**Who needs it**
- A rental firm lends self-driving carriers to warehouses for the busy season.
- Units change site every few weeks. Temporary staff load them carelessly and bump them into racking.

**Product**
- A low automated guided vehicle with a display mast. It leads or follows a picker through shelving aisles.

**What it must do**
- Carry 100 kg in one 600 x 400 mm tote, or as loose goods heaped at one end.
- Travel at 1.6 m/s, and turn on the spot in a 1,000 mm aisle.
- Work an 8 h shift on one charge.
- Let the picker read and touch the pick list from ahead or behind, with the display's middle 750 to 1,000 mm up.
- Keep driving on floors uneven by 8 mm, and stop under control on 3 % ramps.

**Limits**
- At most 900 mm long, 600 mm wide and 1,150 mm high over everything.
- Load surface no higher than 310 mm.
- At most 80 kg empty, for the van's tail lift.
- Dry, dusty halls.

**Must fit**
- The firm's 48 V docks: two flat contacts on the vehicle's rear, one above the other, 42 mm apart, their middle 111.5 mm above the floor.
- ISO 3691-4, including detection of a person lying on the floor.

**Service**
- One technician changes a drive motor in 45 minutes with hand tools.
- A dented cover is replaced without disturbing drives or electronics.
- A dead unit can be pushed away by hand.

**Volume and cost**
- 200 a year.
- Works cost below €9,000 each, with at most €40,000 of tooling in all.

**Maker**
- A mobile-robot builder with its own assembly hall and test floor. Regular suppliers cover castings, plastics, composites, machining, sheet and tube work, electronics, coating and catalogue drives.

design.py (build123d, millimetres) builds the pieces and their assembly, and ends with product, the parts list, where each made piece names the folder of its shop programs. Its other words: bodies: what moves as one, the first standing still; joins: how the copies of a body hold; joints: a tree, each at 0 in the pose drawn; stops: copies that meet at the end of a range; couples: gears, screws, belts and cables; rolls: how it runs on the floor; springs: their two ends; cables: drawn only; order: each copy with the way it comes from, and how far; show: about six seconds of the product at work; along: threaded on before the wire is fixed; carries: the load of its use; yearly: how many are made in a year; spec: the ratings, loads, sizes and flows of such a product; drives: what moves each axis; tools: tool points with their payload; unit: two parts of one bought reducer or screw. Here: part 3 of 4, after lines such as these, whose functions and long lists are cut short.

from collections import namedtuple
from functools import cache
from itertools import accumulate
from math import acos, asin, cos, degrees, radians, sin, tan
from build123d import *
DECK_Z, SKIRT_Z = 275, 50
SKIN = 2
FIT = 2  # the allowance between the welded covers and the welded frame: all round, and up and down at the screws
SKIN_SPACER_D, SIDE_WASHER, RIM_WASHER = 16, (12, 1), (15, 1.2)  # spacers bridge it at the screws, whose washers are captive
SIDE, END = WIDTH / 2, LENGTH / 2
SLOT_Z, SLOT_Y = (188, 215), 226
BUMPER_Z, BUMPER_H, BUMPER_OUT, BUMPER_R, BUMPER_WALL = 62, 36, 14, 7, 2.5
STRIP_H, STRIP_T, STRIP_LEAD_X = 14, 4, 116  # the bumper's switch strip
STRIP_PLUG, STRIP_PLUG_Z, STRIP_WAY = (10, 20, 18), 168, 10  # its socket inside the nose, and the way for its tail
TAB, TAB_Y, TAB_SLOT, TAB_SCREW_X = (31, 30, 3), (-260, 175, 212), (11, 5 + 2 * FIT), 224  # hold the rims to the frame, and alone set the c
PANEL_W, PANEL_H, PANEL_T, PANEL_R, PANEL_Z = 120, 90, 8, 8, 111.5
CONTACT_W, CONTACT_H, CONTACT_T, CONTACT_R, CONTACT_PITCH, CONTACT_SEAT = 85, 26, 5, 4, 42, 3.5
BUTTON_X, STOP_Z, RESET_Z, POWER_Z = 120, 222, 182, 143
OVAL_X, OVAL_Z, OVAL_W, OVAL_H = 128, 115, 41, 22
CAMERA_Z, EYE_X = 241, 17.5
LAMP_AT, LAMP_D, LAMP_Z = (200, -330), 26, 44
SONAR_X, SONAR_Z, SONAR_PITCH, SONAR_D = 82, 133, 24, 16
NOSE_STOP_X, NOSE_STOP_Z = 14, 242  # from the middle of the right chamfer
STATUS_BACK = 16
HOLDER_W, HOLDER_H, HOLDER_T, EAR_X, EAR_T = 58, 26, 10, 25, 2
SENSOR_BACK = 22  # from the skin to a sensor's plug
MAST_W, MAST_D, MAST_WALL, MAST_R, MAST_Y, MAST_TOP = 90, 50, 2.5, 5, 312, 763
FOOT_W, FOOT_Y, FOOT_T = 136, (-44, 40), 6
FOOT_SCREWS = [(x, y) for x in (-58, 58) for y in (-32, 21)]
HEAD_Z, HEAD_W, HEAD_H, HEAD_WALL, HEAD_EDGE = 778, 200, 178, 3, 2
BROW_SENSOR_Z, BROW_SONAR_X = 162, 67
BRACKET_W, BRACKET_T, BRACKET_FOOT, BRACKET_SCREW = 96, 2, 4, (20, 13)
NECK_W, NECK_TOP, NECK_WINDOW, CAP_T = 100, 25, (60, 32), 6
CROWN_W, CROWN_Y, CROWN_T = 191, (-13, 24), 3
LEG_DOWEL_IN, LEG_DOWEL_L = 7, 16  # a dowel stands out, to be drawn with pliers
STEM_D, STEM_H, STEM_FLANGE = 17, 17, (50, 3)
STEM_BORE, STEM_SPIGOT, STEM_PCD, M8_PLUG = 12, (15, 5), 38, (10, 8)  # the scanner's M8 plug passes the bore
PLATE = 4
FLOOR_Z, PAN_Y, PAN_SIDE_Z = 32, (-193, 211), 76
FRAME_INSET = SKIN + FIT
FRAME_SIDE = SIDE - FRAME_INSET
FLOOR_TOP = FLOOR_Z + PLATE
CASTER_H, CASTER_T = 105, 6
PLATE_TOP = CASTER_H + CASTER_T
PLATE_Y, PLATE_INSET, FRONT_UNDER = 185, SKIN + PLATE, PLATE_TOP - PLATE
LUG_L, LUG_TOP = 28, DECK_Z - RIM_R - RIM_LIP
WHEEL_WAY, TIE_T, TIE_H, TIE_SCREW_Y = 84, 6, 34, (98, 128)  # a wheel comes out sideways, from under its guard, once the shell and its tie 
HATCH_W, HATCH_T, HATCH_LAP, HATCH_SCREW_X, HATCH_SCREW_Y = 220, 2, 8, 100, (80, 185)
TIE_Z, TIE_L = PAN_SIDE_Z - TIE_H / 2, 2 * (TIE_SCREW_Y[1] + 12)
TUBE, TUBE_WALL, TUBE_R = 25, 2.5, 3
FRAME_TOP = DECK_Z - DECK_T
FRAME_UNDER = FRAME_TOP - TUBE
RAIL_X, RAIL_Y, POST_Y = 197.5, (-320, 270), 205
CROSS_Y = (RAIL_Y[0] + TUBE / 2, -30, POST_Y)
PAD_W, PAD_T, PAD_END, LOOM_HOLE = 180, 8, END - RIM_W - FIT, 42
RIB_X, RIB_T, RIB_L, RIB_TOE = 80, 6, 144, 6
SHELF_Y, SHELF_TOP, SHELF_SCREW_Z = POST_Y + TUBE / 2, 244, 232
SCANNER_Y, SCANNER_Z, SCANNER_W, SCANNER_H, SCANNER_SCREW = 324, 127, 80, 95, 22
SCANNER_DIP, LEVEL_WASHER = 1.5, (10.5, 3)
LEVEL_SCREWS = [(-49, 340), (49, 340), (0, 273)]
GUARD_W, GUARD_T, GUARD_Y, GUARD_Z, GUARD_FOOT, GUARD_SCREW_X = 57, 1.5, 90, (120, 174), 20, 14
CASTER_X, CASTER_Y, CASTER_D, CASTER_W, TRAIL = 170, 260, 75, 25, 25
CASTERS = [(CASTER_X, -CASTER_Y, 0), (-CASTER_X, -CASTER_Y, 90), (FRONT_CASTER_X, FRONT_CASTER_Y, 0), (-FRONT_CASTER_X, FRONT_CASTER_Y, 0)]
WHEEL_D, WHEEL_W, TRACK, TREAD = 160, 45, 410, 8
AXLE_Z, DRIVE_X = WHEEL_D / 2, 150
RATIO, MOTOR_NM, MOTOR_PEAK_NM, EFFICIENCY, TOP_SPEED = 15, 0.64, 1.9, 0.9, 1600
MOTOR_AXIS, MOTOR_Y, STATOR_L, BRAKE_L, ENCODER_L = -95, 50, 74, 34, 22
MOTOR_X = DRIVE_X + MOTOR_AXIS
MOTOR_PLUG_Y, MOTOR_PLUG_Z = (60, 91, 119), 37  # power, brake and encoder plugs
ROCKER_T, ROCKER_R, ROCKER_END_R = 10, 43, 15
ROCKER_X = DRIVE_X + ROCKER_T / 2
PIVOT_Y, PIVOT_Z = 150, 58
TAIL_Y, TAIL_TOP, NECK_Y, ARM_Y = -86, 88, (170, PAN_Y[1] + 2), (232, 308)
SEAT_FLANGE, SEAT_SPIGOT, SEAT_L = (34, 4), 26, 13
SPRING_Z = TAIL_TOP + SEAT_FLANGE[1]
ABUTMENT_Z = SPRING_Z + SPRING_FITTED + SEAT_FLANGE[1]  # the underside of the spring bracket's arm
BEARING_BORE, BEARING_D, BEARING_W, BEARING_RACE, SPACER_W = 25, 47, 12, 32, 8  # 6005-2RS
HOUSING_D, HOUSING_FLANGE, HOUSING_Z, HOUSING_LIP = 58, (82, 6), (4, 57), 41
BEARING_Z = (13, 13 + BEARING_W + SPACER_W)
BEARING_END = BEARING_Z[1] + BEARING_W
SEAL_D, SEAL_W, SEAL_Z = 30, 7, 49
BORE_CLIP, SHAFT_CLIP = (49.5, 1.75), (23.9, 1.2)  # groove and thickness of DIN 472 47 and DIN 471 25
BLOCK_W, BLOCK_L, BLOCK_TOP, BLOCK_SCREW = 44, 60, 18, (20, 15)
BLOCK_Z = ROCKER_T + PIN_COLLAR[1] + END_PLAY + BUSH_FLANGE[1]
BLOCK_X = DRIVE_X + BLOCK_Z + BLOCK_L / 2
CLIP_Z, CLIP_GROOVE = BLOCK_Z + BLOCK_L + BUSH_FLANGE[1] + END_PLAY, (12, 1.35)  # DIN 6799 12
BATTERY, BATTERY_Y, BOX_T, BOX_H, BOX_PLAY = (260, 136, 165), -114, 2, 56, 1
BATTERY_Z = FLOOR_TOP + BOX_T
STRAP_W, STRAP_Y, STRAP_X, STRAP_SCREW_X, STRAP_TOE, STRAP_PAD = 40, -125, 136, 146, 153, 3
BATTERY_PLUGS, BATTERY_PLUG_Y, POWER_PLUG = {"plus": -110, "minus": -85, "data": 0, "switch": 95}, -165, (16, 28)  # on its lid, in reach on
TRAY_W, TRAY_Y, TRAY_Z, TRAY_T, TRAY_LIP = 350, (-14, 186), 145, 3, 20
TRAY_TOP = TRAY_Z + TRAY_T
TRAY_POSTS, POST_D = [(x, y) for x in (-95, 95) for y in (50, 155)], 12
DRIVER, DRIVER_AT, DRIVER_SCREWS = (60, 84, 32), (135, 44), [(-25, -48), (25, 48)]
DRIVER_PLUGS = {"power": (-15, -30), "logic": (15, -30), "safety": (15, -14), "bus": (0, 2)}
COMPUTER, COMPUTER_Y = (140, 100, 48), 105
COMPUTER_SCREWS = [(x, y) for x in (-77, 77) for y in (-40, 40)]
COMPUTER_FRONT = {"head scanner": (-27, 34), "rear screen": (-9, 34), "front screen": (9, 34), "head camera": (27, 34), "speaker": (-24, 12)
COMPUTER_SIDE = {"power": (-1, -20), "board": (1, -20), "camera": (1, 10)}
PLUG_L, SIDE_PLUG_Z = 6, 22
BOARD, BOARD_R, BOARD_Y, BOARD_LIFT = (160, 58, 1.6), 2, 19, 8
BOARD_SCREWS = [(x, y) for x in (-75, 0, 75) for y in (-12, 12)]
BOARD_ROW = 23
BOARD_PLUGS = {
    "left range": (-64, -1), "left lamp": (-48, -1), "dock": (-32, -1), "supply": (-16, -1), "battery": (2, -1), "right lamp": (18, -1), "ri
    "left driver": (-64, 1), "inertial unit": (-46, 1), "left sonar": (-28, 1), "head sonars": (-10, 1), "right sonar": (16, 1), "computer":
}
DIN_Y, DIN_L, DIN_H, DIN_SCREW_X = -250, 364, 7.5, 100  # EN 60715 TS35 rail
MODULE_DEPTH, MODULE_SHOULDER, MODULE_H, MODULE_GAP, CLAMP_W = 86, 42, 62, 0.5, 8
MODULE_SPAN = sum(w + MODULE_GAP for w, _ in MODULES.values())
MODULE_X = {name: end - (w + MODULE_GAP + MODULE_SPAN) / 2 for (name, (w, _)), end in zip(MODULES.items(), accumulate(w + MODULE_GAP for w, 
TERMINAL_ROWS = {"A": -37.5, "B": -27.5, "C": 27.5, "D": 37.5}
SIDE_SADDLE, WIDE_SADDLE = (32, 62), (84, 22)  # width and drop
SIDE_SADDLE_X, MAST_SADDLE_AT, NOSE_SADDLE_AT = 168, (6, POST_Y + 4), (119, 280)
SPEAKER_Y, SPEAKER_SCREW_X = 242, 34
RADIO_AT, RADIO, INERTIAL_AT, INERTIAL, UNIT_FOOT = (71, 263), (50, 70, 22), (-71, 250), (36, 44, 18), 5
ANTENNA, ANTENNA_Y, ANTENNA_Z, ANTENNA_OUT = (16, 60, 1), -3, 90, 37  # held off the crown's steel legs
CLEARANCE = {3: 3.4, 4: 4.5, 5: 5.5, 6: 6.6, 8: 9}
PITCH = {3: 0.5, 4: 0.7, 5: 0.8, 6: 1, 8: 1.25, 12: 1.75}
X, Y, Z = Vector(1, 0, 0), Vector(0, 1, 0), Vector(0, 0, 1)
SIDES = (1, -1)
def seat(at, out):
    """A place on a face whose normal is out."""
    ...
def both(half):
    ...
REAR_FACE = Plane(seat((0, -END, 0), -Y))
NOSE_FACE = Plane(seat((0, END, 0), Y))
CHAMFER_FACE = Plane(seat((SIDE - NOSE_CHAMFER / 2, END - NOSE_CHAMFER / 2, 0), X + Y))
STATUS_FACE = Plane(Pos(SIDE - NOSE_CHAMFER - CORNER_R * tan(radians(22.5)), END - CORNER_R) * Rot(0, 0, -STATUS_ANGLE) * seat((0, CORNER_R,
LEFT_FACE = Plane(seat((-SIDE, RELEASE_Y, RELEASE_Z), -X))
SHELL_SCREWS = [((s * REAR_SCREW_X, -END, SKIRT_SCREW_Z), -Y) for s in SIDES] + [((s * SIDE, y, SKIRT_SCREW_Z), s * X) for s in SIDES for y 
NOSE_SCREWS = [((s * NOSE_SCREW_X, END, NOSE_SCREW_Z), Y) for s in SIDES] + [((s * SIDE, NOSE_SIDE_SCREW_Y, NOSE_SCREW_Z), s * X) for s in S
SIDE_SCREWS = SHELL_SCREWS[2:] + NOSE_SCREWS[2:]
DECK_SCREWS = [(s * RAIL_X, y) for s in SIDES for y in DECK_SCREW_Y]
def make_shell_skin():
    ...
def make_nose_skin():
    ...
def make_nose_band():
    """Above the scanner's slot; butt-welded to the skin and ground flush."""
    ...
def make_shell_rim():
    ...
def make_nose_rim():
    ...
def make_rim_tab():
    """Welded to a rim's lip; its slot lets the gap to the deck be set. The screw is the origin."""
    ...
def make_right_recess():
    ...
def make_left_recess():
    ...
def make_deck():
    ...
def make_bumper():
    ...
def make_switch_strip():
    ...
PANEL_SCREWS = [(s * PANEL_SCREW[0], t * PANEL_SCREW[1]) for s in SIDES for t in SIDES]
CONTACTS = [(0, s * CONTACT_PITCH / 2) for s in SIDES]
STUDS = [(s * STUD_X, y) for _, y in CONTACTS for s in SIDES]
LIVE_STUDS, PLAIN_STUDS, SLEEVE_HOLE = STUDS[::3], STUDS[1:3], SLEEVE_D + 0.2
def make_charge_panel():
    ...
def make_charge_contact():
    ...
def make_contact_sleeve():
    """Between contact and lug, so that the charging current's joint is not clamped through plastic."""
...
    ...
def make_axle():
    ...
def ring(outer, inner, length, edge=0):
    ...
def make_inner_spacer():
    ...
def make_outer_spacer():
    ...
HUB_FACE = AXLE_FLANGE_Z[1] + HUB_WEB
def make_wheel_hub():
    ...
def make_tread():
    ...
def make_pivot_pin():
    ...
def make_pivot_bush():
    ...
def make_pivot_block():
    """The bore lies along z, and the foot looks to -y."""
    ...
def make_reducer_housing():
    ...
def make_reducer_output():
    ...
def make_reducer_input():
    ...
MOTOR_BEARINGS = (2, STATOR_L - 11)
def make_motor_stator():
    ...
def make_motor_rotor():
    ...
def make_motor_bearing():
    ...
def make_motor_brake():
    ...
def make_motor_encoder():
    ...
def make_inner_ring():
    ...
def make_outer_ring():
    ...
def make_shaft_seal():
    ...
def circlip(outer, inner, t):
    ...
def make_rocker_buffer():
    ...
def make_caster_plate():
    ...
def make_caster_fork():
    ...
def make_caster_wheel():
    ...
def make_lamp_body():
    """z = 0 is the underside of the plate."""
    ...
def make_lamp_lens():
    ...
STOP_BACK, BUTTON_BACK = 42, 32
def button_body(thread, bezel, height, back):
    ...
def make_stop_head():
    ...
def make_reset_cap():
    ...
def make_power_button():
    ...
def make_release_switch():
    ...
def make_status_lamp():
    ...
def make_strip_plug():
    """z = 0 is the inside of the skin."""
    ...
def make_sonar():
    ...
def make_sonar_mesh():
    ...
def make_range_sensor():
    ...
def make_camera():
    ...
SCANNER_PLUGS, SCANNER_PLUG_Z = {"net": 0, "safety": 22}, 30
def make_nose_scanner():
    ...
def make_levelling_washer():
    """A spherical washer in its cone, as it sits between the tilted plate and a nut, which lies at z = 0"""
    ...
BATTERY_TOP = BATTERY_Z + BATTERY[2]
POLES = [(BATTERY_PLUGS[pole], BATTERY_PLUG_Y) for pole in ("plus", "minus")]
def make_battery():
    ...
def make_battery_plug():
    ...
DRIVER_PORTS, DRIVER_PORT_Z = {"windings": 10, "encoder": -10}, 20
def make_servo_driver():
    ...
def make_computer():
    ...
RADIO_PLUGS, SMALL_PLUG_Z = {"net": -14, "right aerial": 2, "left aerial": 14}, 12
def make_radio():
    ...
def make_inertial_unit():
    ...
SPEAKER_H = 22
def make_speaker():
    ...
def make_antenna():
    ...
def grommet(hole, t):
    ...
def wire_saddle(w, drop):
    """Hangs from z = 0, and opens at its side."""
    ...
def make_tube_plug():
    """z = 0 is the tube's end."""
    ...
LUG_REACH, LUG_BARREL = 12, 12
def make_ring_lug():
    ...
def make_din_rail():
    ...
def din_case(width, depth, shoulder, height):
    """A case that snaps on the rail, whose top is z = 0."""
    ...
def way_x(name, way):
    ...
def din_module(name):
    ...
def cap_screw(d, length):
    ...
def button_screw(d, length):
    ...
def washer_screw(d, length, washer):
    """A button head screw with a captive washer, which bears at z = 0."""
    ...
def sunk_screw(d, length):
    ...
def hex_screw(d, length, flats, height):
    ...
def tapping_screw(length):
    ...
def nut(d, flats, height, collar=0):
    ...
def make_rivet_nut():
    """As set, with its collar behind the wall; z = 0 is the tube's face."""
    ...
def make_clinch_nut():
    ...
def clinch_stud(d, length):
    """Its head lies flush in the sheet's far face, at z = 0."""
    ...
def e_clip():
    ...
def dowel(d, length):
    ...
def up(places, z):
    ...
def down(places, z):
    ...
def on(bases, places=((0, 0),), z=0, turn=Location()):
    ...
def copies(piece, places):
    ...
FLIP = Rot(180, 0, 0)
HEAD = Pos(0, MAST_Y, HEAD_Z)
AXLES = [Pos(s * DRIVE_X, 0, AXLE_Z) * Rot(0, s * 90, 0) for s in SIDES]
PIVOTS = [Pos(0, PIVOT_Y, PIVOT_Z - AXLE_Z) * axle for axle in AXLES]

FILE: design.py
RIM_FIXINGS = [Pos(s * TAB_SCREW_X, y, LUG_TOP) * Rot(0, 0, 90 - s * 90) for y in TAB_Y for s in SIDES]
MOTORS = [Plane((s * MOTOR_X, MOTOR_Y, AXLE_Z), -X, Y).location for s in SIDES]
SWIVELS = [Pos(x, y, 0) * Rot(0, 0, turn) for x, y, turn in CASTERS]
PANEL = seat((0, SKIN - END, PANEL_Z), -Y)
STOPS = [REAR_FACE.location * Pos(BUTTON_X, STOP_Z), CHAMFER_FACE.location * Pos(NOSE_STOP_X, NOSE_STOP_Z)]
RESET, POWER = (REAR_FACE.location * Pos(BUTTON_X, z) for z in (RESET_Z, POWER_Z))
RANGES = on([REAR_FACE.location], [(s * OVAL_X, OVAL_Z) for s in SIDES], -SKIN)
BROW = HEAD * BROW_FACE.location
CAMERAS = on([REAR_FACE.location], [(0, CAMERA_Z)], -SKIN) + on([BROW], z=-SKIN)
SONARS = on([NOSE_FACE.location], [(-s * SONAR_X, SONAR_Z) for s in SIDES], -SKIN) + on([BROW], [(-s * BROW_SONAR_X, 0) for s in SIDES], -SKIN)
HOLDERS = [*RANGES, CAMERAS[0], *SONARS[:2]]
LUGS = [PANEL * Pos(*STUDS[0]) * Rot(0, 180, 0), PANEL * Pos(*STUDS[3]) * FLIP]
BROW_SENSORS = [CAMERAS[1], *SONARS[2:]]
SCANNER = Pos(0, SCANNER_Y, SCANNER_Z) * Rot(-SCANNER_DIP, 0, 0)
LEVELS = [Pos(x, y, SCANNER_Z - PLATE / 2 - (y - SCANNER_Y) * tan(radians(SCANNER_DIP))) * face * Pos(0, 0, PLATE / 2 + LEVEL_WASHER[1]) for face in (FLIP, Location()) for x, y in LEVEL_SCREWS]
SEATS = up(TAILS, TAIL_TOP) + down(TAILS, ABUTMENT_Z)
HEAD_SCREENS = [HEAD * place for place in SCREENS]
STRIP_SOCKET = NOSE_FACE.location * Pos(-STRIP_LEAD_X, STRIP_PLUG_Z, -SKIN)
BRACKETS = [HEAD, HEAD * Rot(0, 0, 180)]
STEM = HEAD * Pos(0, 0, CROWN_Z)
DIN_TOP, BOARD_Z = PLATE_TOP + DIN_H, TRAY_Z + TRAY_T + BOARD_LIFT
ANTENNA_FEET = [HEAD * seat((s * (NECK_W / 2 + CROWN_T), ANTENNA_Y, ANTENNA_Z), s * X) for s in SIDES]
ANTENNAS = on(ANTENNA_FEET, z=ANTENNA_OUT)

if __name__ == "__main__":
    assembly = Compound(children=[
        Location() * make_floor_pan(),  # Floor pan-1
        Location() * make_rear_plate(),  # Rear plate-1
        Location() * make_front_plate(),  # Front plate-1
        Location() * make_bumper_beam(),  # Bumper beam-1
        PANEL * Pos(0, 0, -PLATE) * make_charge_plate(),  # Charge plate-1
        *copies(make_post(), up([(s * RAIL_X, y) for y in both(POST_Y) for s in SIDES], PLATE_TOP)),  # Post
        *copies(make_rail(), [Pos(s * RAIL_X, RAIL_Y[0], FRAME_TOP - TUBE / 2) * Rot(-90, 0, 0) for s in SIDES]),  # Rail
        *copies(make_cross_member(), [Pos(-CROSS_L / 2, y, FRAME_TOP - TUBE / 2) * Rot(0, 90, 0) for y in CROSS_Y]),  # Cross member
        Pos(0, MAST_Y, FRAME_TOP - PAD_T) * make_mast_pad(),  # Mast pad-1
        *copies(make_mast_rib(), [seat((s * RIB_X - RIB_T / 2, SHELF_Y, FRAME_TOP - PAD_T), X) for s in SIDES]),  # Mast rib
        *copies(make_rim_lug(), on(RIM_FIXINGS, z=-PLATE)),  # Rim lug
        Pos(0, BATTERY_Y, FLOOR_TOP) * make_battery_box(),  # Battery box-1
        Pos(0, MAST_Y, FRAME_TOP) * grommet(LOOM_HOLE, PAD_T),  # Loom grommet-1
        *copies(make_tube_plug(), [seat((s * RAIL_X, y, FRAME_TOP - TUBE / 2), out) for y, out in zip(RAIL_Y, (-Y, Y)) for s in SIDES]),  # Tube plug
        *copies(make_rivet_nut(), up(DECK_SCREWS, FRAME_TOP) + [seat((s * RAIL_X, SHELF_Y, SHELF_SCREW_Z), Y) for s in SIDES]),  # Rivet nut
        *copies(wire_saddle(*SIDE_SADDLE), up([(s * SIDE_SADDLE_X, CROSS_Y[1]) for s in SIDES], FRAME_UNDER)),  # Side saddle
        Pos(*MAST_SADDLE_AT, FRAME_UNDER) * wire_saddle(*WIDE_SADDLE),  # Mast saddle-1
        *copies(wire_saddle(*WIDE_SADDLE), up([(s * NOSE_SADDLE_AT[0], NOSE_SADDLE_AT[1]) for s in SIDES], SLOT_Z[0] - SKIN)),  # Nose saddle

        *copies(make_caster_plate(), up([c[:2] for c in CASTERS], 0)),  # Caster plate
        *copies(make_caster_fork(), SWIVELS),  # Caster fork
        *copies(make_caster_wheel(), on(SWIVELS, [(0, -TRAIL)], CASTER_D / 2, Rot(0, 90, 0))),  # Caster wheel
        *copies(cap_screw(6, 10), down([p for c in CASTERS for p in shifted(CASTER_HOLES, *c[:2])], CASTER_H - 4)),  # Caster screw
        *copies(make_lamp_body(), up(LAMPS, CASTER_H)),  # Lamp body
        *copies(make_lamp_lens(), up(LAMPS, CASTER_H)),  # Lamp lens
        *copies(nut(16, 20, 4), up(LAMPS, PLATE_TOP)),  # Lamp nut

        *copies(make_rocker(), [Plane((s * ROCKER_X - ROCKER_T / 2, 0, AXLE_Z), Y, X).location for s in SIDES]),  # Rocker
        *copies(make_caster_pad(), up([c[:2] for c in CASTERS[2:]], CASTER_H)),  # Caster pad
        *copies(make_reducer_housing(), AXLES),  # Reducer housing
        *copies(make_reducer_output(), AXLES),  # Reducer output
        *copies(make_reducer_input(), AXLES),  # Reducer input
        *copies(make_motor_stator(), MOTORS),  # Motor stator
        *copies(make_motor_rotor(), [m * Rot(0, 0, 90 + s * 90) for m, s in zip(MOTORS, SIDES)]),  # Motor rotor
        *copies(make_motor_bearing(), [m * Pos(0, 0, z) for m in MOTORS for z in MOTOR_BEARINGS]),  # Motor bearing
        *copies(make_motor_brake(), MOTORS),  # Motor brake
        *copies(make_motor_encoder(), MOTORS),  # Motor encoder
        *copies(cap_screw(4, 16), on(MOTORS, FLANGE_HOLES, 7)),  # Motor screw
        *copies(make_bearing_housing(), AXLES),  # Bearing housing
        *copies(cap_screw(5, 25), on(AXLES, FLANGE_HOLES, HOUSING_FACE)),  # Housing screw
        *copies(make_outer_ring(), [a * Pos(0, 0, z) for a in AXLES for z in BEARING_Z]),  # Wheel bearing outer ring
        *copies(make_inner_ring(), [a * Pos(0, 0, z) for a in AXLES for z in BEARING_Z]),  # Wheel bearing inner ring
        *copies(make_outer_spacer(), on(AXLES, z=BEARING_Z[0] + BEARING_W)),  # Outer spacer
        *copies(make_inner_spacer(), on(AXLES, z=BEARING_Z[0] + BEARING_W)),  # Inner spacer
        *copies(circlip(BORE_CLIP[0], HOUSING_LIP, BORE_CLIP[1]), on(AXLES, z=BEARING_END)),  # Bore circlip
        *copies(circlip(BEARING_RACE - 2, *SHAFT_CLIP), on(AXLES, z=BEARING_Z[0] - SHAFT_CLIP[1])),  # Axle circlip
        *copies(make_shaft_seal(), on(AXLES, z=SEAL_Z)),  # Shaft seal
        *copies(make_axle(), AXLES),  # Axle
        *copies(make_wheel_hub(), AXLES),  # Wheel hub
        *copies(make_tread(), AXLES),  # Tread
        *copies(cap_screw(5, 16), on(AXLES, WHEEL_HOLES, HUB_FACE)),  # Wheel screw
        *copies(make_pivot_pin(), PIVOTS),  # Pivot pin
        *copies(ring(24, 13, 2.5), on(PIVOTS, z=-2.5)),  # Pivot washer
        *copies(nut(12, 18, 10.8, 3.6), on(PIVOTS, z=-2.5, turn=FLIP)),  # Pivot nut
        *copies(make_pivot_block(), [Plane((s * BLOCK_X - BLOCK_L / 2, PIVOT_Y, PIVOT_Z), Y, X).location for s in SIDES]),  # Pivot block
        *copies(make_pivot_bush(), [p * end for p in PIVOTS for end in (Pos(0, 0, BLOCK_Z), Pos(0, 0, BLOCK_Z + BLOCK_L) * FLIP)]),  # Pivot bush
        *copies(e_clip(), on(PIVOTS, z=CLIP_Z)),  # Pivot clip
        *copies(dowel(5, 12), up([p for s in SIDES for p in shifted(BLOCK_DOWELS, s * BLOCK_X, PIVOT_Y)], FLOOR_Z)),  # Block dowel
        *copies(button_screw(6, 16), down([p for s in SIDES for p in shifted(BLOCK_SCREWS, s * BLOCK_X, PIVOT_Y)], FLOOR_Z)),  # Block screw
        *copies(make_side_tie(), [seat((s * (FRAME_SIDE - PLATE - TIE_T), 0, TIE_Z), s * X) for s in SIDES]),  # Side tie
        *copies(sunk_screw(5, 10), [seat(*s) for s in TIE_SCREWS]),  # Tie screw
        *copies(make_rocker_buffer(), up(BUFFERS, FLOOR_TOP)),  # Rocker buffer
        *copies(button_screw(6, 10), down(BUFFERS, FLOOR_Z)),  # Buffer screw
        *copies(make_tail_spring(), up(TAILS, SPRING_Z)),  # Tail spring
        *copies(make_spring_seat(), SEATS),  # Spring seat
        *copies(sunk_screw(5, 20), on(SEATS, z=SEAT_L)),  # Seat screw
        *copies(make_spring_bracket(), ABUTMENTS),  # Spring bracket
        *copies(clinch_stud(5, 20), on(ABUTMENTS, ABUTMENT_FEET, -PLATE)),  # Bracket stud
        *copies(nut(5, 8, 4.7, 1.5), on(ABUTMENTS, ABUTMENT_FEET, PLATE)),  # Bracket nut
        Location() * make_motor_hatch(),  # Motor hatch-1
        *copies(button_screw(5, 8), down(HATCH_SCREWS, FLOOR_Z - HATCH_T)),  # Hatch screw
        *copies(make_wheel_guard(), [Pos(s * TRACK / 2, 0, 0) * Rot(0, 0, 90 - s * 90) for s in SIDES]),  # Wheel guard
        *copies(button_screw(4, 6), up(GUARD_SCREWS, FLOOR_TOP + GUARD_T)),  # Guard screw

        Pos(0, BATTERY_Y, BATTERY_Z) * make_battery(),  # Battery-1
        *copies(make_battery_plug(), up(POLES, BATTERY_TOP)),  # Battery plug
        Pos(0, STRAP_Y, FLOOR_TOP) * make_battery_strap(),  # Battery strap-1
        Pos(0, STRAP_Y, FLOOR_TOP + STRAP_H - STRAP_PAD - 1) * make_strap_pad(),  # Strap pad-1
        *copies(cap_screw(4, 6), up(STRAP_SCREWS, FLOOR_TOP + BOX_T)),  # Strap screw
        Pos(0, DIN_Y, PLATE_TOP) * make_din_rail(),  # Module rail-1
        *copies(button_screw(5, 6), up(DIN_SCREWS, PLATE_TOP + 1)),  # Rail screw
        Pos(MODULE_X["Breaker"], DIN_Y, DIN_TOP) * din_module("Breaker"),  # Breaker-1
        Pos(MODULE_X["Fuse block"], DIN_Y, DIN_TOP) * din_module("Fuse block"),  # Fuse block-1
        Pos(MODULE_X["Contactor"], DIN_Y, DIN_TOP) * din_module("Contactor"),  # Contactor-1
        Pos(MODULE_X["Charge diode"], DIN_Y, DIN_TOP) * din_module("Charge diode"),  # Charge diode-1
        Pos(MODULE_X["Charge relay"], DIN_Y, DIN_TOP) * din_module("Charge relay"),  # Charge relay-1
        Pos(MODULE_X["Converter 24 V"], DIN_Y, DIN_TOP) * din_module("Converter 24 V"),  # Converter 24 V-1
        Pos(MODULE_X["Converter 12 V"], DIN_Y, DIN_TOP) * din_module("Converter 12 V"),  # Converter 12 V-1
        Pos(MODULE_X["Brake buffer"], DIN_Y, DIN_TOP) * din_module("Brake buffer"),  # Brake buffer-1
        Pos(MODULE_X["Safety relay"], DIN_Y, DIN_TOP) * din_module("Safety relay"),  # Safety relay-1
        *copies(din_case(CLAMP_W, 48, 18, 28), up([(s * (MODULE_SPAN + CLAMP_W) / 2, DIN_Y) for s in SIDES], DIN_TOP)),  # End clamp

        *copies(make_tray_post(), up(TRAY_POSTS, FLOOR_TOP)),  # Tray post
        *copies(button_screw(5, 14), down(TRAY_POSTS, FLOOR_Z)),  # Post screw
        Pos(0, 0, TRAY_Z) * make_tray(),  # Tray-1
        *copies(make_clinch_nut(), down(TRAY_NUTS, TRAY_Z)),  # Tray nut
        *copies(button_screw(5, 12), up(TRAY_POSTS, TRAY_TOP)),  # Tray screw
        *copies(make_servo_driver(), up(DRIVERS, TRAY_TOP)),  # Servo driver
        *copies(button_screw(4, 8), on(up(DRIVERS, TRAY_TOP), DRIVER_SCREWS, 2)),  # Driver screw
        Pos(0, COMPUTER_Y, TRAY_TOP) * make_computer(),  # Computer-1
        *copies(button_screw(4, 8), up(shifted(COMPUTER_SCREWS, 0, COMPUTER_Y), TRAY_TOP + 2)),  # Computer screw
        *copies(ring(4.2, 3, BOARD_Z - TRAY_Z), up(shifted(BOARD_SCREWS, 0, BOARD_Y), TRAY_Z)),  # Board standoff
        Pos(0, BOARD_Y, BOARD_Z) * make_base_board(),  # Base board-1
        *copies(button_screw(3, 6), up(shifted(BOARD_SCREWS, 0, BOARD_Y), BOARD_Z + BOARD[2])),  # Board screw
        Pos(0, SPEAKER_Y, PLATE_TOP) * make_speaker(),  # Speaker-1
        Pos(*RADIO_AT, PLATE_TOP) * make_radio(),  # Radio-1
        Pos(*INERTIAL_AT, PLATE_TOP) * make_inertial_unit(),  # Inertial unit-1
        *copies(button_screw(4, 8), down(UNIT_SCREWS, FRONT_UNDER)),  # Unit screw

        Location() * make_slot_floor(),  # Slot floor-1
        Location() * make_slot_ceiling(),  # Slot ceiling-1
        *copies(button_screw(4, 16), [seat((s * RAIL_X, SHELF_Y + 2 * SKIN, SHELF_SCREW_Z), Y) for s in SIDES]),  # Slot screw
        SCANNER * Pos(0, 0, -PLATE) * make_scanner_plate(),  # Scanner plate-1
        SCANNER * make_nose_scanner(),  # Nose scanner-1
        *copies(button_screw(4, 10), on([SCANNER], SCANNER_SCREWS, -PLATE, FLIP)),  # Scanner screw
        *copies(hex_screw(5, 30, 8, 3.5), down(LEVEL_SCREWS, FRONT_UNDER)),  # Levelling screw
        *copies(make_levelling_washer(), on(LEVELS, turn=FLIP)),  # Levelling washer
        *copies(nut(5, 8, 4.7), LEVELS),  # Levelling nut

        PANEL * make_charge_panel(),  # Charge panel-1
        *copies(sunk_screw(3, 12), on([PANEL], PANEL_SCREWS, PANEL_T)),  # Panel screw
        *copies(make_charge_contact(), on([PANEL], CONTACTS, CONTACT_SEAT)),  # Charge contact
        *copies(sunk_screw(5, 16), on([PANEL], STUDS, CONTACT_SEAT + CONTACT_T)),  # Contact stud
        *copies(make_contact_sleeve(), on([PANEL], LIVE_STUDS)),  # Contact sleeve
        *copies(make_ring_lug(), LUGS),  # Ring lug
        *copies(ring(10, 5.3, 1), on([PANEL], PLAIN_STUDS, -1)),  # Stud washer
        *copies(nut(5, 8, 4.7), on([PANEL], STUDS, -1, FLIP)),  # Stud nut

        Location() * make_shell_skin(),  # Shell skin-1
        Pos(0, 0, DECK_Z) * make_shell_rim(),  # Shell rim-1
        Pos(SIDE - SKIN, 0, 0) * make_right_recess(),  # Right recess-1
        Pos(SKIN - SIDE, 0, 0) * make_left_recess(),  # Left recess-1
        *copies(button_screw(4, 8), [seat(*s) for s in SHELL_SCREWS[:2]]),  # Shell screw
        Location() * make_nose_skin(),  # Nose skin-1
        Location() * make_nose_band(),  # Nose band-1
        Pos(0, 0, DECK_Z) * make_nose_rim(),  # Nose rim-1
        Pos(0, 0, BUMPER_Z) * make_switch_strip(),  # Switch strip-1
        STRIP_SOCKET * make_strip_plug(),  # Strip plug-1
        Pos(0, 0, BUMPER_Z) * make_bumper(),  # Bumper-1
        *copies(button_screw(4, 10), [seat(*s) for s in NOSE_SCREWS[:2]]),  # Nose screw
        *copies(washer_screw(4, 10, SIDE_WASHER), [seat(*s) for s in SIDE_SCREWS]),  # Side screw
        *copies(ring(SKIN_SPACER_D, CLEARANCE[4], FIT), on([seat(*s) for s in SIDE_SCREWS + NOSE_SCREWS[:2]], z=-FRAME_INSET)),  # Skin spacer
        *copies(make_rim_tab(), RIM_FIXINGS[:4]),  # Rim tab
        *copies(make_rim_tab(), RIM_FIXINGS[4:]),  # Nose tab
        *copies(washer_screw(5, 10, RIM_WASHER), on(RIM_FIXINGS, z=TAB[2])),  # Rim screw
        Pos(0, 0, FRAME_TOP) * make_deck(),  # Deck-1
        *copies(sunk_screw(4, 16), up(DECK_SCREWS, DECK_Z)),  # Deck screw
        *copies(button_body(22, 28, 9, STOP_BACK), STOPS),  # Stop button body
        *copies(make_stop_head(), STOPS),  # Stop button head
        STATUS_FACE.location * make_status_lamp(),  # Status lamp-1
        RESET * button_body(22, 26, 3, BUTTON_BACK),  # Reset button body-1
        RESET * make_reset_cap(),  # Reset button cap-1
        LEFT_FACE.location * make_release_switch(),  # Brake release switch-1
        *copies(ring(28, 22, 5), on([*STOPS, RESET, LEFT_FACE.location], z=-SKIN, turn=FLIP)),  # Button nut
        POWER * make_power_button(),  # Power button-1
        POWER * Pos(0, 0, -SKIN) * FLIP * nut(19, 22, 3),  # Power button nut-1
        *copies(make_sensor_holder(), HOLDERS),  # Sensor holder
        *copies(make_oval_window(), RANGES),  # Oval window
        *copies(make_range_sensor(), RANGES),  # Range sensor
        *copies(make_camera(), CAMERAS),  # Camera
        *copies(make_sonar(), SONARS),  # Sonar
        *copies(make_sonar_mesh(), on(SONARS, [(x, 0) for x in both(SONAR_PITCH / 2)])),  # Sonar mesh
        *copies(tapping_screw(9.5), on(HOLDERS, EARS, -HOLDER_T - EAR_T, FLIP)),  # Sensor screw
        *copies(button_screw(3, 6), on(BROW_SENSORS, EARS, -HOLDER_T)),  # Brow screw

        Pos(0, MAST_Y, FRAME_TOP) * make_mast_foot(),  # Mast foot-1
        Pos(0, MAST_Y, FRAME_TOP + FOOT_T) * make_mast(),  # Mast-1
        Pos(0, MAST_Y, MAST_TOP - CAP_T) * make_mast_cap(),  # Mast cap-1
        *copies(dowel(4, 12), up(shifted(NECK_DOWELS, 0, MAST_Y), MAST_TOP - CAP_T)),  # Neck dowel

        *copies(button_screw(8, 16), up(shifted(FOOT_SCREWS, 0, MAST_Y), FRAME_TOP + FOOT_T)),  # Foot screw
        HEAD * make_head_neck(),  # Head neck-1
        *copies(cap_screw(5, 45), on([HEAD], NECK_SCREWS, NECK_TOP)),  # Neck screw
        BRACKETS[0] * make_screen_bracket(),  # Screen bracket-1
        BRACKETS[1] * make_front_bracket(),  # Front bracket-1
        *copies(button_screw(5, 10), [b * seat((s * BRACKET_SCREW[0], -MAST_D / 2 - BRACKET_T, BRACKET_SCREW[1]), -Y) for b in BRACKETS for s in SIDES]),  # Bracket screw
        *copies(make_screen_case(), HEAD_SCREENS),  # Screen case
        *copies(make_screen_glass(), HEAD_SCREENS),  # Screen glass
        *copies(make_screen_gasket(), on(HEAD_SCREENS, z=-SCREEN_FRONT)),  # Screen gasket
        *copies(button_screw(4, 8), on(HEAD_SCREENS, VESA_HOLES, -SCREEN_BACK - BRACKET_T, FLIP)),  # Screen screw
        HEAD * make_head_housing(),  # Head housing-1
        HEAD * make_head_cover(),  # Head cover-1
        *copies(button_screw(4, 12), on([HEAD], CHIN_SCREWS, CHIN_SCREW_Z, FLIP)),  # Chin screw
        HEAD * make_crown_plate(),  # Crown plate-1
        *copies(make_crown_leg(), [HEAD * Plane((s * (NECK_W + CROWN_T) / 2 - CROWN_T / 2, 0, 0), Y, X).location for s in SIDES]),  # Crown leg
        *copies(button_screw(5, 12), [HEAD * seat(*s) * Pos(0, 0, CROWN_T) for s in LEG_SCREWS]),  # Leg screw
        *copies(dowel(4, LEG_DOWEL_L), [HEAD * seat(*s) * Pos(0, 0, -LEG_DOWEL_IN) for s in LEG_DOWELS]),  # Leg dowel
        *copies(sunk_screw(3, 8), on([HEAD], CROWN_SCREWS, CROWN_SCREW_Z)),  # Crown screw
        *copies(make_antenna_holder(), ANTENNA_FEET),  # Antenna holder
        *copies(make_antenna(), ANTENNAS),  # Antenna
        STEM * make_sensor_stem(),  # Sensor stem-1
        STEM * Pos(*TURRET_DOWEL[0], STEM_UNDER) * dowel(3, 6),  # Turret dowel-1
        STEM * Pos(0, 0, STEM_H) * make_head_scanner(),  # Head scanner-1
        *copies(button_screw(3, 8), on([STEM], TURRET_SCREWS, STEM_UNDER, FLIP)),  # Turret screw
    ])


# ---------------------------------------------------------------- harness

INNER_LANE, MIDDLE_LANE, OUTER_LANE = 160, 169, 177  # on both sides, outboard of the battery's strap and its screws
LANE_Y = (-180, CROSS_Y[1] + 6)  # where the leads run straight, beside the battery and through the saddles
BULKHEAD_Y = POST_Y - 8  # where leads rise between the tray and the front plate
LOOP_Y, LOOP_PITCH = (228, 330), 20  # service loops under the slot's floor
LOOM_Z = (230, 238)  # the two layers of the mast's loom under the frame
MOTOR_LOOP_Z = 62  # the bottom of the slack in a motor's leads
MAST_FOLD = (33, 16, 500, 560)  # slack in the front screen's lead: half its width, its plane, its bottom and its top
RED, BLACK, ORANGE, GREY, BLUE, YELLOW, GREEN = (f"{colour} plastic" for colour in ("red", "black", "orange", "grey", "blue", "yellow", "green"))
SIDE_NAME = {1: "right", -1: "left"}


def spot(place, x=0, y=0, z=0):
    return (place * Pos(x, y, z)).position


def lead(d, finish, *corners, ends_on="frame"):
    """A cable in straight runs from corner to corner, bent at a little over three diameters."""
    points = [Vector(c) for c in corners]
    ways = [(b - a).normalized() for a, b in zip(points, points[1:])]
    through = [["frame", points[0], ways[0]]]
    for corner, before, after in zip(points[1:], ways, ways[1:]):
        back = 3.25 * d * tan(acos(min(before.dot(after), 1)) / 2)
        through += [["frame", corner - before * back, before], ["frame", corner + after * back, after]]
    return {"d": d, "finish": finish, "through": through + [[ends_on, points[-1], ways[-1]]]}


def terminal(module, way, row):
    return Vector(MODULE_X[module] + way_x(module, way), DIN_Y + TERMINAL_ROWS[row], DIN_TOP + MODULE_SHOULDER - 3)


def battery_plug(name, height=PLUG_L):
    return Vector(BATTERY_PLUGS[name], BATTERY_PLUG_Y, BATTERY_TOP + height)


def board_plug(name, dx=0):
    x, row = BOARD_PLUGS[name]
    return Vector(x + dx, BOARD_Y + row * BOARD_ROW, BOARD_Z + BOARD[2])


def driver_plug(side, name):
    x, y = DRIVER_PLUGS[name]
    return Vector(side * DRIVER_AT[0] + x, DRIVER_AT[1] + y, TRAY_TOP + DRIVER[2] + PLUG_L)


def motor_socket(side, k):
    return Vector(side * (MOTOR_X + 8), MOTOR_Y + MOTOR_PLUG_Y[k], AXLE_Z + MOTOR_PLUG_Z)


def scanner_plug(name):
    return spot(SCANNER, SCANNER_PLUGS[name], -SCANNER_W / 2 - PLUG_L, SCANNER_PLUG_Z)


def front_port(name):
    x, z = COMPUTER_FRONT[name]
    return Vector(x, COMPUTER_Y + COMPUTER[1] / 2 + PLUG_L, TRAY_TOP + z)


def into_side_port(name, z):
    s, y = COMPUTER_SIDE[name]
    port = Vector(s * (COMPUTER[0] / 2 + PLUG_L), COMPUTER_Y + y, TRAY_TOP + SIDE_PLUG_Z)
    return [over(port + X * s * 16, z), port + X * s * 16, port]


def over(point, z):
    return Vector(point.X, point.Y, z)


def arch(a, b, z):
    return [a, over(a, z), over(b, z), b]


def jumper(d, finish, row, a, b, z):
    return lead(d, finish, *arch(terminal(*a, row), terminal(*b, row), z))


def to_lane(module, way, x, z, row="D"):
    """Up from a module's front terminal, and across or aslant to the lane at x."""
    start = terminal(module, way, row)
    return [start, over(start, z), (x, start.Y if abs(start.X - x) > 80 else LANE_Y[0], z)]


def from_lane(x, z, end):
    return [(x, end.Y if abs(end.X - x) > 20 else LANE_Y[1], z), over(end, z), end]


def along(module, way, x, z, end):
    return to_lane(module, way, x, z) + from_lane(x, z, end)


def service_loop(x, z):
    """Slack for drawing the nose right off, from its front end; the plugs are then in reach."""
    step = LOOP_PITCH if x > 0 else -LOOP_PITCH
    return [(x, LOOP_Y[0], z), (x + step, LOOP_Y[0], z), (x + step, LOOP_Y[1], z), (x + 2 * step, LOOP_Y[1], z), Vector(x + 2 * step, BULKHEAD_Y, z)]


def sensor_plug(place, run):
    return [spot(place, z=-SENSOR_BACK), spot(place, z=-SENSOR_BACK - run)]


def up_the_mast(layer_z, dx, dy, *head_points, slack=False):
    """With slack, a fold of the lead lies in the mast, and its plug can be drawn out of the head."""
    x, y, low, high = MAST_FOLD
    folded = [(dx, dy, low - 200), (dx, y, low - 150), (x, y, low - 70), (x, y, high), (0, y, high), (0, y, low), (-x, y, low), (-x, y, high + 20), (dx, y, high + 100)]
    run = folded if slack else [(dx, dy, HEAD_Z - 150)]
    foot = [(dx, MAST_Y - 40, layer_z), *((a, MAST_Y + b, z) for a, b, z in [(dx, dy, layer_z), *run])]
    return foot + [spot(HEAD, *p) if isinstance(p, tuple) else p for p in head_points]


def computer_to_head(d, finish, port, dx, *head_points, **more):
    start = front_port(port)
    return lead(d, finish, start, start + Y * 18, over(start + Y * 18, LOOM_Z[0]), *up_the_mast(LOOM_Z[0], dx, 4, *head_points, **more))


def battery_lead(pole, way, finish):
    return lead(6, finish, *arch(battery_plug(pole, POWER_PLUG[1]), terminal("Breaker", way, "B"), 254))


def charge_lead(lug, finish, end):
    start = spot(lug, LUG_REACH, 0, LUG_BARREL)
    return lead(5, finish, start, *arch(start + Y * 20, end, 206))


def motor_loop(side, k, d):
    """Hangs beside the motor: slack for the rocker's swing, and for lowering the motor through its hatch before it is unplugged."""
    end = motor_socket(side, k)
    rise = end + X * side * (11 + 4 * d)
    return [over(rise + X * side * 7 * d, MOTOR_LOOP_Z), over(rise, MOTOR_LOOP_Z), rise, end]


def motor_lead(side, port, k, d, finish):
    start = Vector(side * (DRIVER_AT[0] + DRIVER_PORTS[port]), DRIVER_AT[1] + DRIVER[1] / 2 + 4, TRAY_TOP + DRIVER_PORT_Z)
    loop = motor_loop(side, k, d)
    return lead(d, finish, start, (start.X, loop[0].Y, start.Z), *loop, ends_on=f"{SIDE_NAME[side]} rocker")


def brake_lead(side, way, lane, z):
    loop = motor_loop(side, 1, 4)
    return lead(4, BLACK, *to_lane("Safety relay", way, lane, z, "C"), (lane, loop[0].Y - 40, z), over(loop[0], z), *loop, ends_on=f"{SIDE_NAME[side]} rocker")


def key_lead(dy, finish, end):
    start = RELEASE_BACK + Y * dy
    return lead(3, finish, start, (end.X, start.Y, start.Z), over(end, start.Z), end)


def lamp_lead(side):
    start, lane, z = Vector(side * LAMP_AT[0], LAMP_AT[1], CASTER_H + 14), side * OUTER_LANE, 199
    return lead(3, BLUE, start, over(start, z), (lane, start.Y + 30, z), *from_lane(lane, z, board_plug(f"{SIDE_NAME[side]} lamp")))


def range_lead(side):
    (start, turn), lane, z = sensor_plug(RANGES[side < 0], 14), side * OUTER_LANE, 194.5
    return lead(3, GREY, start, turn, (lane, turn.Y, turn.Z), (lane, turn.Y, z), *from_lane(lane, z, board_plug(f"{SIDE_NAME[side]} range")))


def sonar_lead(side):
    start, turn = sensor_plug(SONARS[side < 0], 16)
    *loop, riser = service_loop(turn.X, 178)
    return lead(3, GREY, start, turn, over(turn, riser.Z), *loop, *arch(riser, board_plug(f"{SIDE_NAME[side]} sonar"), 213))


def strip_lead(z):
    *loop, riser = service_loop(STRIP_LEAD_X, STRIP_PLUG_Z)
    return lead(3, YELLOW, *to_lane("Safety relay", 2, INNER_LANE, z), (INNER_LANE, riser.Y - 40, z), over(riser, z), riser, *loop[::-1], spot(STRIP_SOCKET, z=-STRIP_PLUG[2]))


def scanner_stop_lead(z):
    end = scanner_plug("safety")
    return lead(5, YELLOW, *to_lane("Safety relay", 5, MIDDLE_LANE, z), (MIDDLE_LANE, BULKHEAD_Y, z), (MIDDLE_LANE, BULKHEAD_Y, end.Z), end - Y * 34, end)


def head_sonar_lead(side):
    start = board_plug("head sonars", 2 * side)
    plug, turn = sensor_plug(SONARS[2 + (side < 0)], 30)
    x = BROW_SONAR_X * side
    round_the_leg = [(18 * side, -8, -40), (18 * side, -8, 38), (28 * side, -21, 52), (x, -21, 52), (x, -9, 125)]
    return lead(3, GREY, start, over(start, LOOM_Z[1]), *up_the_mast(LOOM_Z[1], 2 * side - 6, -9, *round_the_leg, turn, plug))


def radio_plug(name):
    return Vector(RADIO_AT[0] + RADIO_PLUGS[name], RADIO_AT[1] - RADIO[1] / 2 - PLUG_L, PLATE_TOP + SMALL_PLUG_Z)


def aerial_lead(side):
    start = radio_plug(f"{SIDE_NAME[side]} aerial")
    turn, end = Vector(start.X, BULKHEAD_Y + 2 * side, start.Z), spot(ANTENNAS[side < 0], 0, -ANTENNA[1] / 2, ANTENNA[2] / 2)
    round_the_leg = [(24 * side, 0, -40), (24 * side, 0, 30), (28 * side, -22, 42), (60 * side, -22, 42), end - Z * 18, end]
    return lead(2, BLACK, start, turn, over(turn, LOOM_Z[1]), (40 + 3 * side, turn.Y, LOOM_Z[1]), *up_the_mast(LOOM_Z[1], 5 + 2 * side, -5, *round_the_leg))


STOP_BACKS = [spot(place, z=-STOP_BACK) for place in STOPS]
RESET_BACK, POWER_BACK, RELEASE_BACK = (spot(place, z=-BUTTON_BACK) for place in (RESET, POWER, LEFT_FACE.location))
INERTIAL_PLUG = Vector(INERTIAL_AT[0], INERTIAL_AT[1] - INERTIAL[1] / 2 - PLUG_L, PLATE_TOP + SMALL_PLUG_Z)
SPEAKER_TAG = Vector(-10, SPEAKER_Y, PLATE_TOP + SPEAKER_H)
COIL_ENDS = terminal("Contactor", 4, "C"), terminal("Safety relay", 0, "C")
STATUS_LEAD = [*(spot(STATUS_FACE.location, z=-STATUS_BACK - run) for run in (0, 16)), *(spot(STOPS[1], x, 0, 10 - STOP_BACK) for x in (24, 10))]
STRIP_TAIL = [spot(STRIP_SOCKET, 0, BUMPER_Z - STRIP_PLUG_Z, SKIN), spot(STRIP_SOCKET, 0, BUMPER_Z - STRIP_PLUG_Z, -10), spot(STRIP_SOCKET, 0, -STRIP_PLUG[1] / 2, -10)]
CAMERA_PLUG, CAMERA_TURN = sensor_plug(CAMERAS[0], 15)
HEAD_CAMERA_PLUG, HEAD_CAMERA_TURN = sensor_plug(CAMERAS[1], 18)
SCREEN_PLUGS = [[spot(place, z=-SCREEN_BACK - 4 - run) for run in (reach, 0)] for place, reach in zip(HEAD_SCREENS, (18, 23))]

# Rails
#   48 V: battery (20 Ah, 40 A at most) > two-pole breaker, 32 A > fuse block. Its ways: drives 20 A slow, charging 25 A, each converter 3 A.
#   48 V drives: fuse block > contactor, with precharge > both servo drivers' power stages, 5.5 A rated and 16 A for 2 s each, on 2 x 2.5 mm2.
#   48 V charging: contacts > charge relay > charge diode > fuse block; 20 A on 4 mm2.
#   24 V, 2.5 A: converter > safety relay (0.1 A) > nose scanner (0.3 A), contactor coil (0.3 A), the drivers' safety inputs, status lamp, both brakes (0.6 A);
#     converter > each driver's logic and encoder (0.2 A each), which no stop switches off;
#     converter > brake buffer's cell (0.1 A); converter > base board (0.2 A) > lamps (0.1 A).
#   12 V, 5 A: converter > computer (2 A) > screens, head scanner, cameras, radio and speaker, each over its one lead.
#   5 V, 0.5 A, and 3.3 V: on the base board, for its controller, sonars, range sensors and the inertial unit.
# Stop circuit: the safety relay has two classes of stop. Each driver's safety lead carries SS1 and STO to it, and safe speed and standstill back, on two channels each.
#   Protective stop, from the nose scanner's OSSD pair: SS1. The drivers brake on a monitored ramp of 1 m/s2 (6.7 Nm a wheel laden), back into the pack;
#     STO and the brakes follow at standstill, or on the delayed outputs after 1.8 s. The contactor stays in. Nothing latches:
#     2 s after the field is clear, during which the status lamp flashes and the speaker sounds, the robot goes on by itself.
#   Emergency stop, from both stop buttons, the bumper's strip, the release key, a driver that misses its ramp, or the loss of the board's RUN (24 V, sourced):
#     STO, the contactor and the brakes' 24 V are cut at once, whatever computer, board or drivers do. This latches. The black button resets it,
#     whatever the scanner sees, and only if the contactor's mirror contact, which comes back in the coil's lead, is closed.
#   The safe speed outputs choose the scanner's field: 1.7 m at full speed (0.24 to respond, 1.28 to stop), down to 0.25 m from standstill to 0.3 m/s.
#     Backward, where it is blind, they allow 0.3 m/s, also while the field ahead is not clear. Two signal outputs tell the board which stop is on.
# Brakes: each has its own lead from the safety relay, whose two contacts in series are the last switch before it.
#   To push a dead robot, the key on the left flank joins the buffer's cell to the brakes' terminal through its two NO contacts in series;
#   its two NC contacts are the relay's input. With the key off, the buffer has no way to the brakes.
# Charging: the relay's coil lies across the contacts, so the dock closes it, even on a flat pack; the diode keeps the pack off the bare contacts if it sticks.
#   Its signal contact tells the board that the robot is docked. The pack reports charge, current and temperature on the CAN bus; the steel button switches it on.
# Each motor has two leads to its driver, windings and encoder; the drivers take their orders from the board over CAN.
# The status lamp has two cores of the nose stop button's lead.
# The covers come off without unwiring: buttons and rear sensors unplug from above, and the nose's sonars and strip once it is drawn off on their loops.
# The head's halves carry no lead. Its sensors are plugged in on the crown before the screens go on; the camera's plug is an angled one.
# Single cores: the 48 V wires between battery, contacts and modules (red, black).
# Every other lead is a sheathed cable that carries its own return; it is drawn to one terminal or plug
# The looms are tied to their saddles, and in the head to the crown's legs; the ties are left out
CABLES = [
    battery_lead("plus", 0, RED), battery_lead("minus", 1, BLACK),
    jumper(6, RED, "D", ("Breaker", 0), ("Fuse block", 1), 180), jumper(6, BLACK, "C", ("Breaker", 1), ("Fuse block", 3), 180),
    jumper(5, RED, "A", ("Fuse block", 5), ("Contactor", 3), 176), jumper(5, BLACK, "C", ("Fuse block", 5), ("Contactor", 3), 176),
    jumper(4, RED, "A", ("Fuse block", 3), ("Converter 12 V", 1), 190), jumper(4, BLACK, "C", ("Fuse block", 4), ("Converter 12 V", 0), 195),
    jumper(4, RED, "A", ("Fuse block", 2), ("Converter 24 V", 1), 196), jumper(4, BLACK, "C", ("Converter 12 V", 1), ("Converter 24 V", 1), 174),
    charge_lead(LUGS[0], RED, terminal("Charge relay", 2, "B")), charge_lead(LUGS[1], BLACK, terminal("Fuse block", 4, "B")),
    jumper(5, RED, "A", ("Charge relay", 2), ("Charge diode", 1), 176), jumper(5, RED, "A", ("Charge diode", 0), ("Fuse block", 4), 183),
    jumper(2, BLACK, "B", ("Charge relay", 0), ("Fuse block", 5), 172),
    lead(7, ORANGE, *along("Contactor", 0, -INNER_LANE, 209, driver_plug(-1, "power"))),
    lead(7, ORANGE, *to_lane("Contactor", 2, -INNER_LANE, 217), (-INNER_LANE, CROSS_Y[1] - 6, 217), (driver_plug(1, "power").X, CROSS_Y[1] - 6, 217), over(driver_plug(1, "power"), 217), driver_plug(1, "power")),
    lead(3, GREY, *along("Charge relay", 1, -INNER_LANE, 222.5, board_plug("dock"))),
    lead(4, BLUE, *to_lane("Converter 12 V", 0, -INNER_LANE, 226.5), (-INNER_LANE, COMPUTER_Y + COMPUTER_SIDE["power"][1], 226.5), *into_side_port("power", 226.5)),
    lead(4, BLUE, *along("Converter 24 V", 0, -INNER_LANE, 231, board_plug("supply"))),
    jumper(3, BLUE, "A", ("Converter 24 V", 2), ("Safety relay", 0), 174), jumper(3, BLUE, "C", ("Converter 24 V", 2), ("Brake buffer", 2), 172),
    *(lead(3, BLUE, *along("Converter 24 V", way, s * INNER_LANE, z, driver_plug(s, "logic"))) for s, way, z in ((1, 2, 212), (-1, 1, 235.5))),
    lead(3, GREY, *arch(battery_plug("data"), board_plug("battery"), 240)),
    lead(3, GREY, POWER_BACK, POWER_BACK + Y * 14, *arch(POWER_BACK + Y * 14 - X * 22, battery_plug("switch"), 244)),

    lead(4, YELLOW, STOP_BACKS[0], *arch(STOP_BACKS[0] + Y * 16, terminal("Safety relay", 3, "B"), STOP_Z)[1:]),
    lead(4, YELLOW, *to_lane("Safety relay", 3, INNER_LANE, 234), (INNER_LANE, SHELF_Y + 25, 234), STOP_BACKS[1] - (X + Y) * 14, STOP_BACKS[1]),
    lead(3, YELLOW, RESET_BACK, *arch(RESET_BACK + Y * 16, terminal("Safety relay", 3, "A"), RESET_Z)[1:]),
    strip_lead(226), lead(3, YELLOW, *STRIP_TAIL), scanner_stop_lead(234),
    lead(3, YELLOW, *along("Safety relay", 4, INNER_LANE, 190, board_plug("safety"))),
    lead(3, YELLOW, *arch(*COIL_ENDS, 188)[:2], over(sum(COIL_ENDS, Vector()) / 2 - Y * 20, 188), *arch(*COIL_ENDS, 188)[2:]),
    *(lead(4, YELLOW, *along("Safety relay", way, s * INNER_LANE, z, driver_plug(s, "safety"))) for s, way, z in ((1, 1, 218), (-1, 0, 239.5))),
    lead(2, YELLOW, *STATUS_LEAD),
    key_lead(-5, BLUE, terminal("Brake buffer", 0, "B")), key_lead(0, YELLOW, terminal("Safety relay", 1, "B")), key_lead(5, BLUE, terminal("Safety relay", 5, "C")),
    brake_lead(1, 4, INNER_LANE, 206), brake_lead(-1, 3, -MIDDLE_LANE, 235.5),

    *(range_lead(s) for s in SIDES),
    *(lamp_lead(s) for s in SIDES),
    lead(4, BLACK, CAMERA_PLUG, CAMERA_TURN, (OUTER_LANE, CAMERA_TURN.Y, CAMERA_Z), (OUTER_LANE, COMPUTER_Y + COMPUTER_SIDE["camera"][1], CAMERA_Z), *into_side_port("camera", CAMERA_Z)),
    *(lead(4, GREY, *arch(board_plug(f"{SIDE_NAME[s]} driver"), driver_plug(s, "bus"), 202)) for s in SIDES),
    lead(4, BLACK, board_plug("computer"), over(board_plug("computer"), 206), *into_side_port("board", 206)),
    *(motor_lead(s, *kind) for s in SIDES for kind in (("windings", 0, 6, ORANGE), ("encoder", 2, 5, GREEN))),
    *(sonar_lead(s) for s in SIDES),
    lead(3, GREY, INERTIAL_PLUG, *arch(Vector(INERTIAL_PLUG.X, BULKHEAD_Y, INERTIAL_PLUG.Z), board_plug("inertial unit"), 208)),
    lead(5, GREEN, scanner_plug("net"), front_port("scanner")),
    lead(3, BLACK, SPEAKER_TAG, over(SPEAKER_TAG, front_port("speaker").Z), front_port("speaker") + Y * 30, front_port("speaker")),
    lead(4, GREEN, radio_plug("net"), radio_plug("net") - Y * 16, over(radio_plug("net") - Y * 16, front_port("radio").Z), front_port("radio") + Y * 18, front_port("radio")),
    computer_to_head(5, GREEN, "head scanner", -9, (-16, 7, -40), (-16, 0, 125), (0, 0, 150), (0, 0, CROWN_Z + STEM_H - M8_PLUG[1])),
    computer_to_head(5, BLACK, "rear screen", -3, (-7, 5, -40), (-8, -6, 70), *SCREEN_PLUGS[0]),
    computer_to_head(5, BLACK, "front screen", 3, (2, 4, -40), *SCREEN_PLUGS[1], slack=True),
    computer_to_head(4, BLACK, "head camera", 9, (12, 4, -40), (12, -2, 125), HEAD_CAMERA_TURN, HEAD_CAMERA_PLUG),
    *(head_sonar_lead(s) for s in SIDES),
    *(aerial_lead(s) for s in SIDES),
]

# ---------------------------------------------------------------- product

def made(name, material, finish, **more):
    return {name: {"folder": name.lower().replace(" ", "_"), "material": material, "finish": finish, **more}}


def unit(sold_as, finish, material, grams, **more):
    return {"bought": sold_as, "finish": finish, "material": material, "grams": grams, **more}


def thread(male, d, start, end, pitch=None):
    return {"male": male, "d": d, "pitch": pitch or PITCH[d], "from": list(start), "to": list(end)}


def sockets(d, places, z0, z1, place=Location()):
    return [thread(False, d, spot(place, *p, z0), spot(place, *p, z1)) for p in places]


def tapped(drills):
    return [thread(False, h.d, h.at, h.at + h.along * h.depth) for h in drills if "tap" in h.kind]


def coaxial(male, d, z0, z1, pitch=None):
    return [thread(male, d, (0, 0, z0), (0, 0, z1), pitch)]


def named(piece, *numbers):
    return [f"{piece}-{n}" for n in numbers]


def every(piece, count, first=1):
    return named(piece, *range(first, first + count))


def of(side, *pieces):
    """The copies on one side; a piece may come with its count a side."""
    counted = [p if isinstance(p, tuple) else (p, 1) for p in pieces]
    return [copy for piece, count in counted for copy in every(piece, count, 1 + count * (side < 0))]


def put(what, way=None, travel=40, **more):
    what = [what] if isinstance(what, str) else what
    return {"put": what, **({"from": list(way), "travel": travel} if way is not None else {}), **more}


def group(name, *steps):
    return {"group": name, "steps": list(steps)}


def drive_steps(side):
    name, out = SIDE_NAME[side], X * side
    outer_rings, inner_rings, bushes = (of(side, (piece, 2)) for piece in ("Wheel bearing outer ring", "Wheel bearing inner ring", "Pivot bush"))
    return [
        group(f"{name} wheel", put(of(side, "Wheel hub")), put(of(side, "Tread"), out, 50)),
        group(f"{name} wheel bearing", put(of(side, "Bearing housing")), put([outer_rings[0], inner_rings[0]], out, 50), put(of(side, "Outer spacer", "Inner spacer"), out),
              put([outer_rings[1], inner_rings[1]], out), put(of(side, "Bore circlip"), out, 20), put(of(side, "Shaft seal"), out, 20), put(of(side, "Axle"), out, 60), put(of(side, "Axle circlip"), -out, 20)),
        group(f"{name} pivot", put(of(side, "Pivot block")), put(bushes[:1], -out, 25), put(bushes[1:], out, 25), put(of(side, ("Block dowel", 2)), -Z, 15)),
        group(f"{name} drive", put(of(side, "Rocker")), put(of(side, "Caster pad"), -Z, 20), put(of(side, "Spring seat"), Z, 20), put(of(side, "Seat screw"), Z, 30),
              put(of(side, "Pivot pin"), out), put(of(side, "Pivot washer"), -out, 25), put(of(side, "Pivot nut"), -out, 25),
              put(of(side, "Reducer housing", "Reducer output", "Reducer input"), -out), put(f"@{name} wheel bearing", out), put(of(side, ("Housing screw", 4)), out, 60),
              put(f"@{name} pivot", out, 70), put(of(side, "Pivot clip"), Y, 30)),
        put(f"@{name} drive", path=[[0, 0, 90], [-side * 54, 0, 0], [0, 480, 0]]), put(of(side, ("Block screw", 4)), -Z, 25),
    ]


def spring_steps(side):
    """The rocker hangs on its tail's buffer, so the nuts catch on their studs before they squeeze the spring."""
    name, upper = f"{SIDE_NAME[side]} spring bracket", 3 + (side < 0)
    return [
        group(name, put(of(side, "Spring bracket")), put(f"Spring seat-{upper}", -Z, 20), put(f"Seat screw-{upper}", -Z, 30)),
        put(of(side, "Tail spring"), Z, 190), put(f"@{name}", path=[[0, 0, 30], [-side * 10, 0, 0], [0, 0, 220]]), put(of(side, ("Bracket nut", 2)), Z, 240),
    ]


def wheel_steps(side):
    out = X * side
    return [
        put(of(side, "Wheel guard"), path=[[0, 0, 42], [side * 80, 0, 0]]), put(of(side, ("Guard screw", 2)), Z, 240),
        put(f"@{SIDE_NAME[side]} wheel", out, 80), put(of(side, ("Wheel screw", 6)), out, 40), put(of(side, "Side tie"), Z), put(of(side, ("Tie screw", 4)), out, 15),
    ]


def motor_steps(side):
    """Through the hatch, with all else in place: as a motor is changed."""
    return [put(of(side, "Motor stator", "Motor rotor", ("Motor bearing", 2), "Motor brake", "Motor encoder"), path=[[0, 32, 0], [0, 0, -100]]),
            put(of(side, ("Motor screw", 4)), path=[[0, 145, 0], [0, 0, -100]])]


def from_outside(piece, places):
    return [put(f"{piece}-{n}", out, 15) for n, (_, out) in enumerate(places, 1)]


def sensor_steps(holder, sensor, inward):
    return [put(f"Sensor holder-{holder}", inward, 15), put(sensor, inward, 20), put(every("Sensor screw", 2, 2 * holder - 1), inward, 20)]


def sonar(n):
    return [f"Sonar-{n}", *every("Sonar mesh", 2, 2 * n - 1)]


def screen_steps(n, bracket):
    out = Plane(SCREENS[n - 1]).z_dir
    return group(f"screen {n}", put([f"Screen case-{n}", f"Screen glass-{n}"]), put(f"Screen gasket-{n}", out, 10), put(bracket, -out, 10), put(every("Screen screw", 4, 4 * n - 3), -out, 12))


def casters_at(heading):
    return {f"{name} swivel": heading - drawn for name, (_, _, drawn) in zip(CASTER_NAMES, CASTERS)}


TRIP = 900
STEEL, SHEET_STEEL, ALLOY, SHEET_ALLOY, PROFILE = "mild steel S235", "steel DC01", "aluminium 6061-T6", "aluminium 5052-H32", "aluminium 6063-T6"
FRAME_PAINT, WHITE_PAINT, BLACK_PAINT, DECK_PAINT = "#3a3d42 paint", "#eeede6 paint", "#1b1b1d paint", "#c4c3c6 paint"
MOTOR = "servo motor 48 V 200 W 3000 rpm 0.64 Nm, 60 mm flange, with 24 V 1.3 Nm spring brake and 2500-line encoder"
REDUCER = "right-angle planetary reducer size 60, 15:1, 40 Nm, keyed 14 mm shaft"
CASTER = "swivel plate castor 75 x 25, polyurethane wheel, ball bearings, 105 high, 80 kg"
STOP = "emergency stop button 22 mm, 2 NC, 24 V 3 A"
RESET_BUTTON = "push button 22 mm, 1 NO, 24 V 3 A"
SCREEN = "8.4 inch touch monitor 12 V 5 W, USB-C, VESA 75"
SONAR = "ultrasonic sensor module 5 V 0.1 W, 40 kHz"
LAMP = "blue LED spot lamp 24 V 1 W, M16 stem"
SADDLE = "self-adhesive wire saddle 84 x 22"
CASTER_NAMES = ["right rear", "left rear", "right front", "left front"]
WHEEL_SPEED = round(degrees(TOP_SPEED / AXLE_Z))
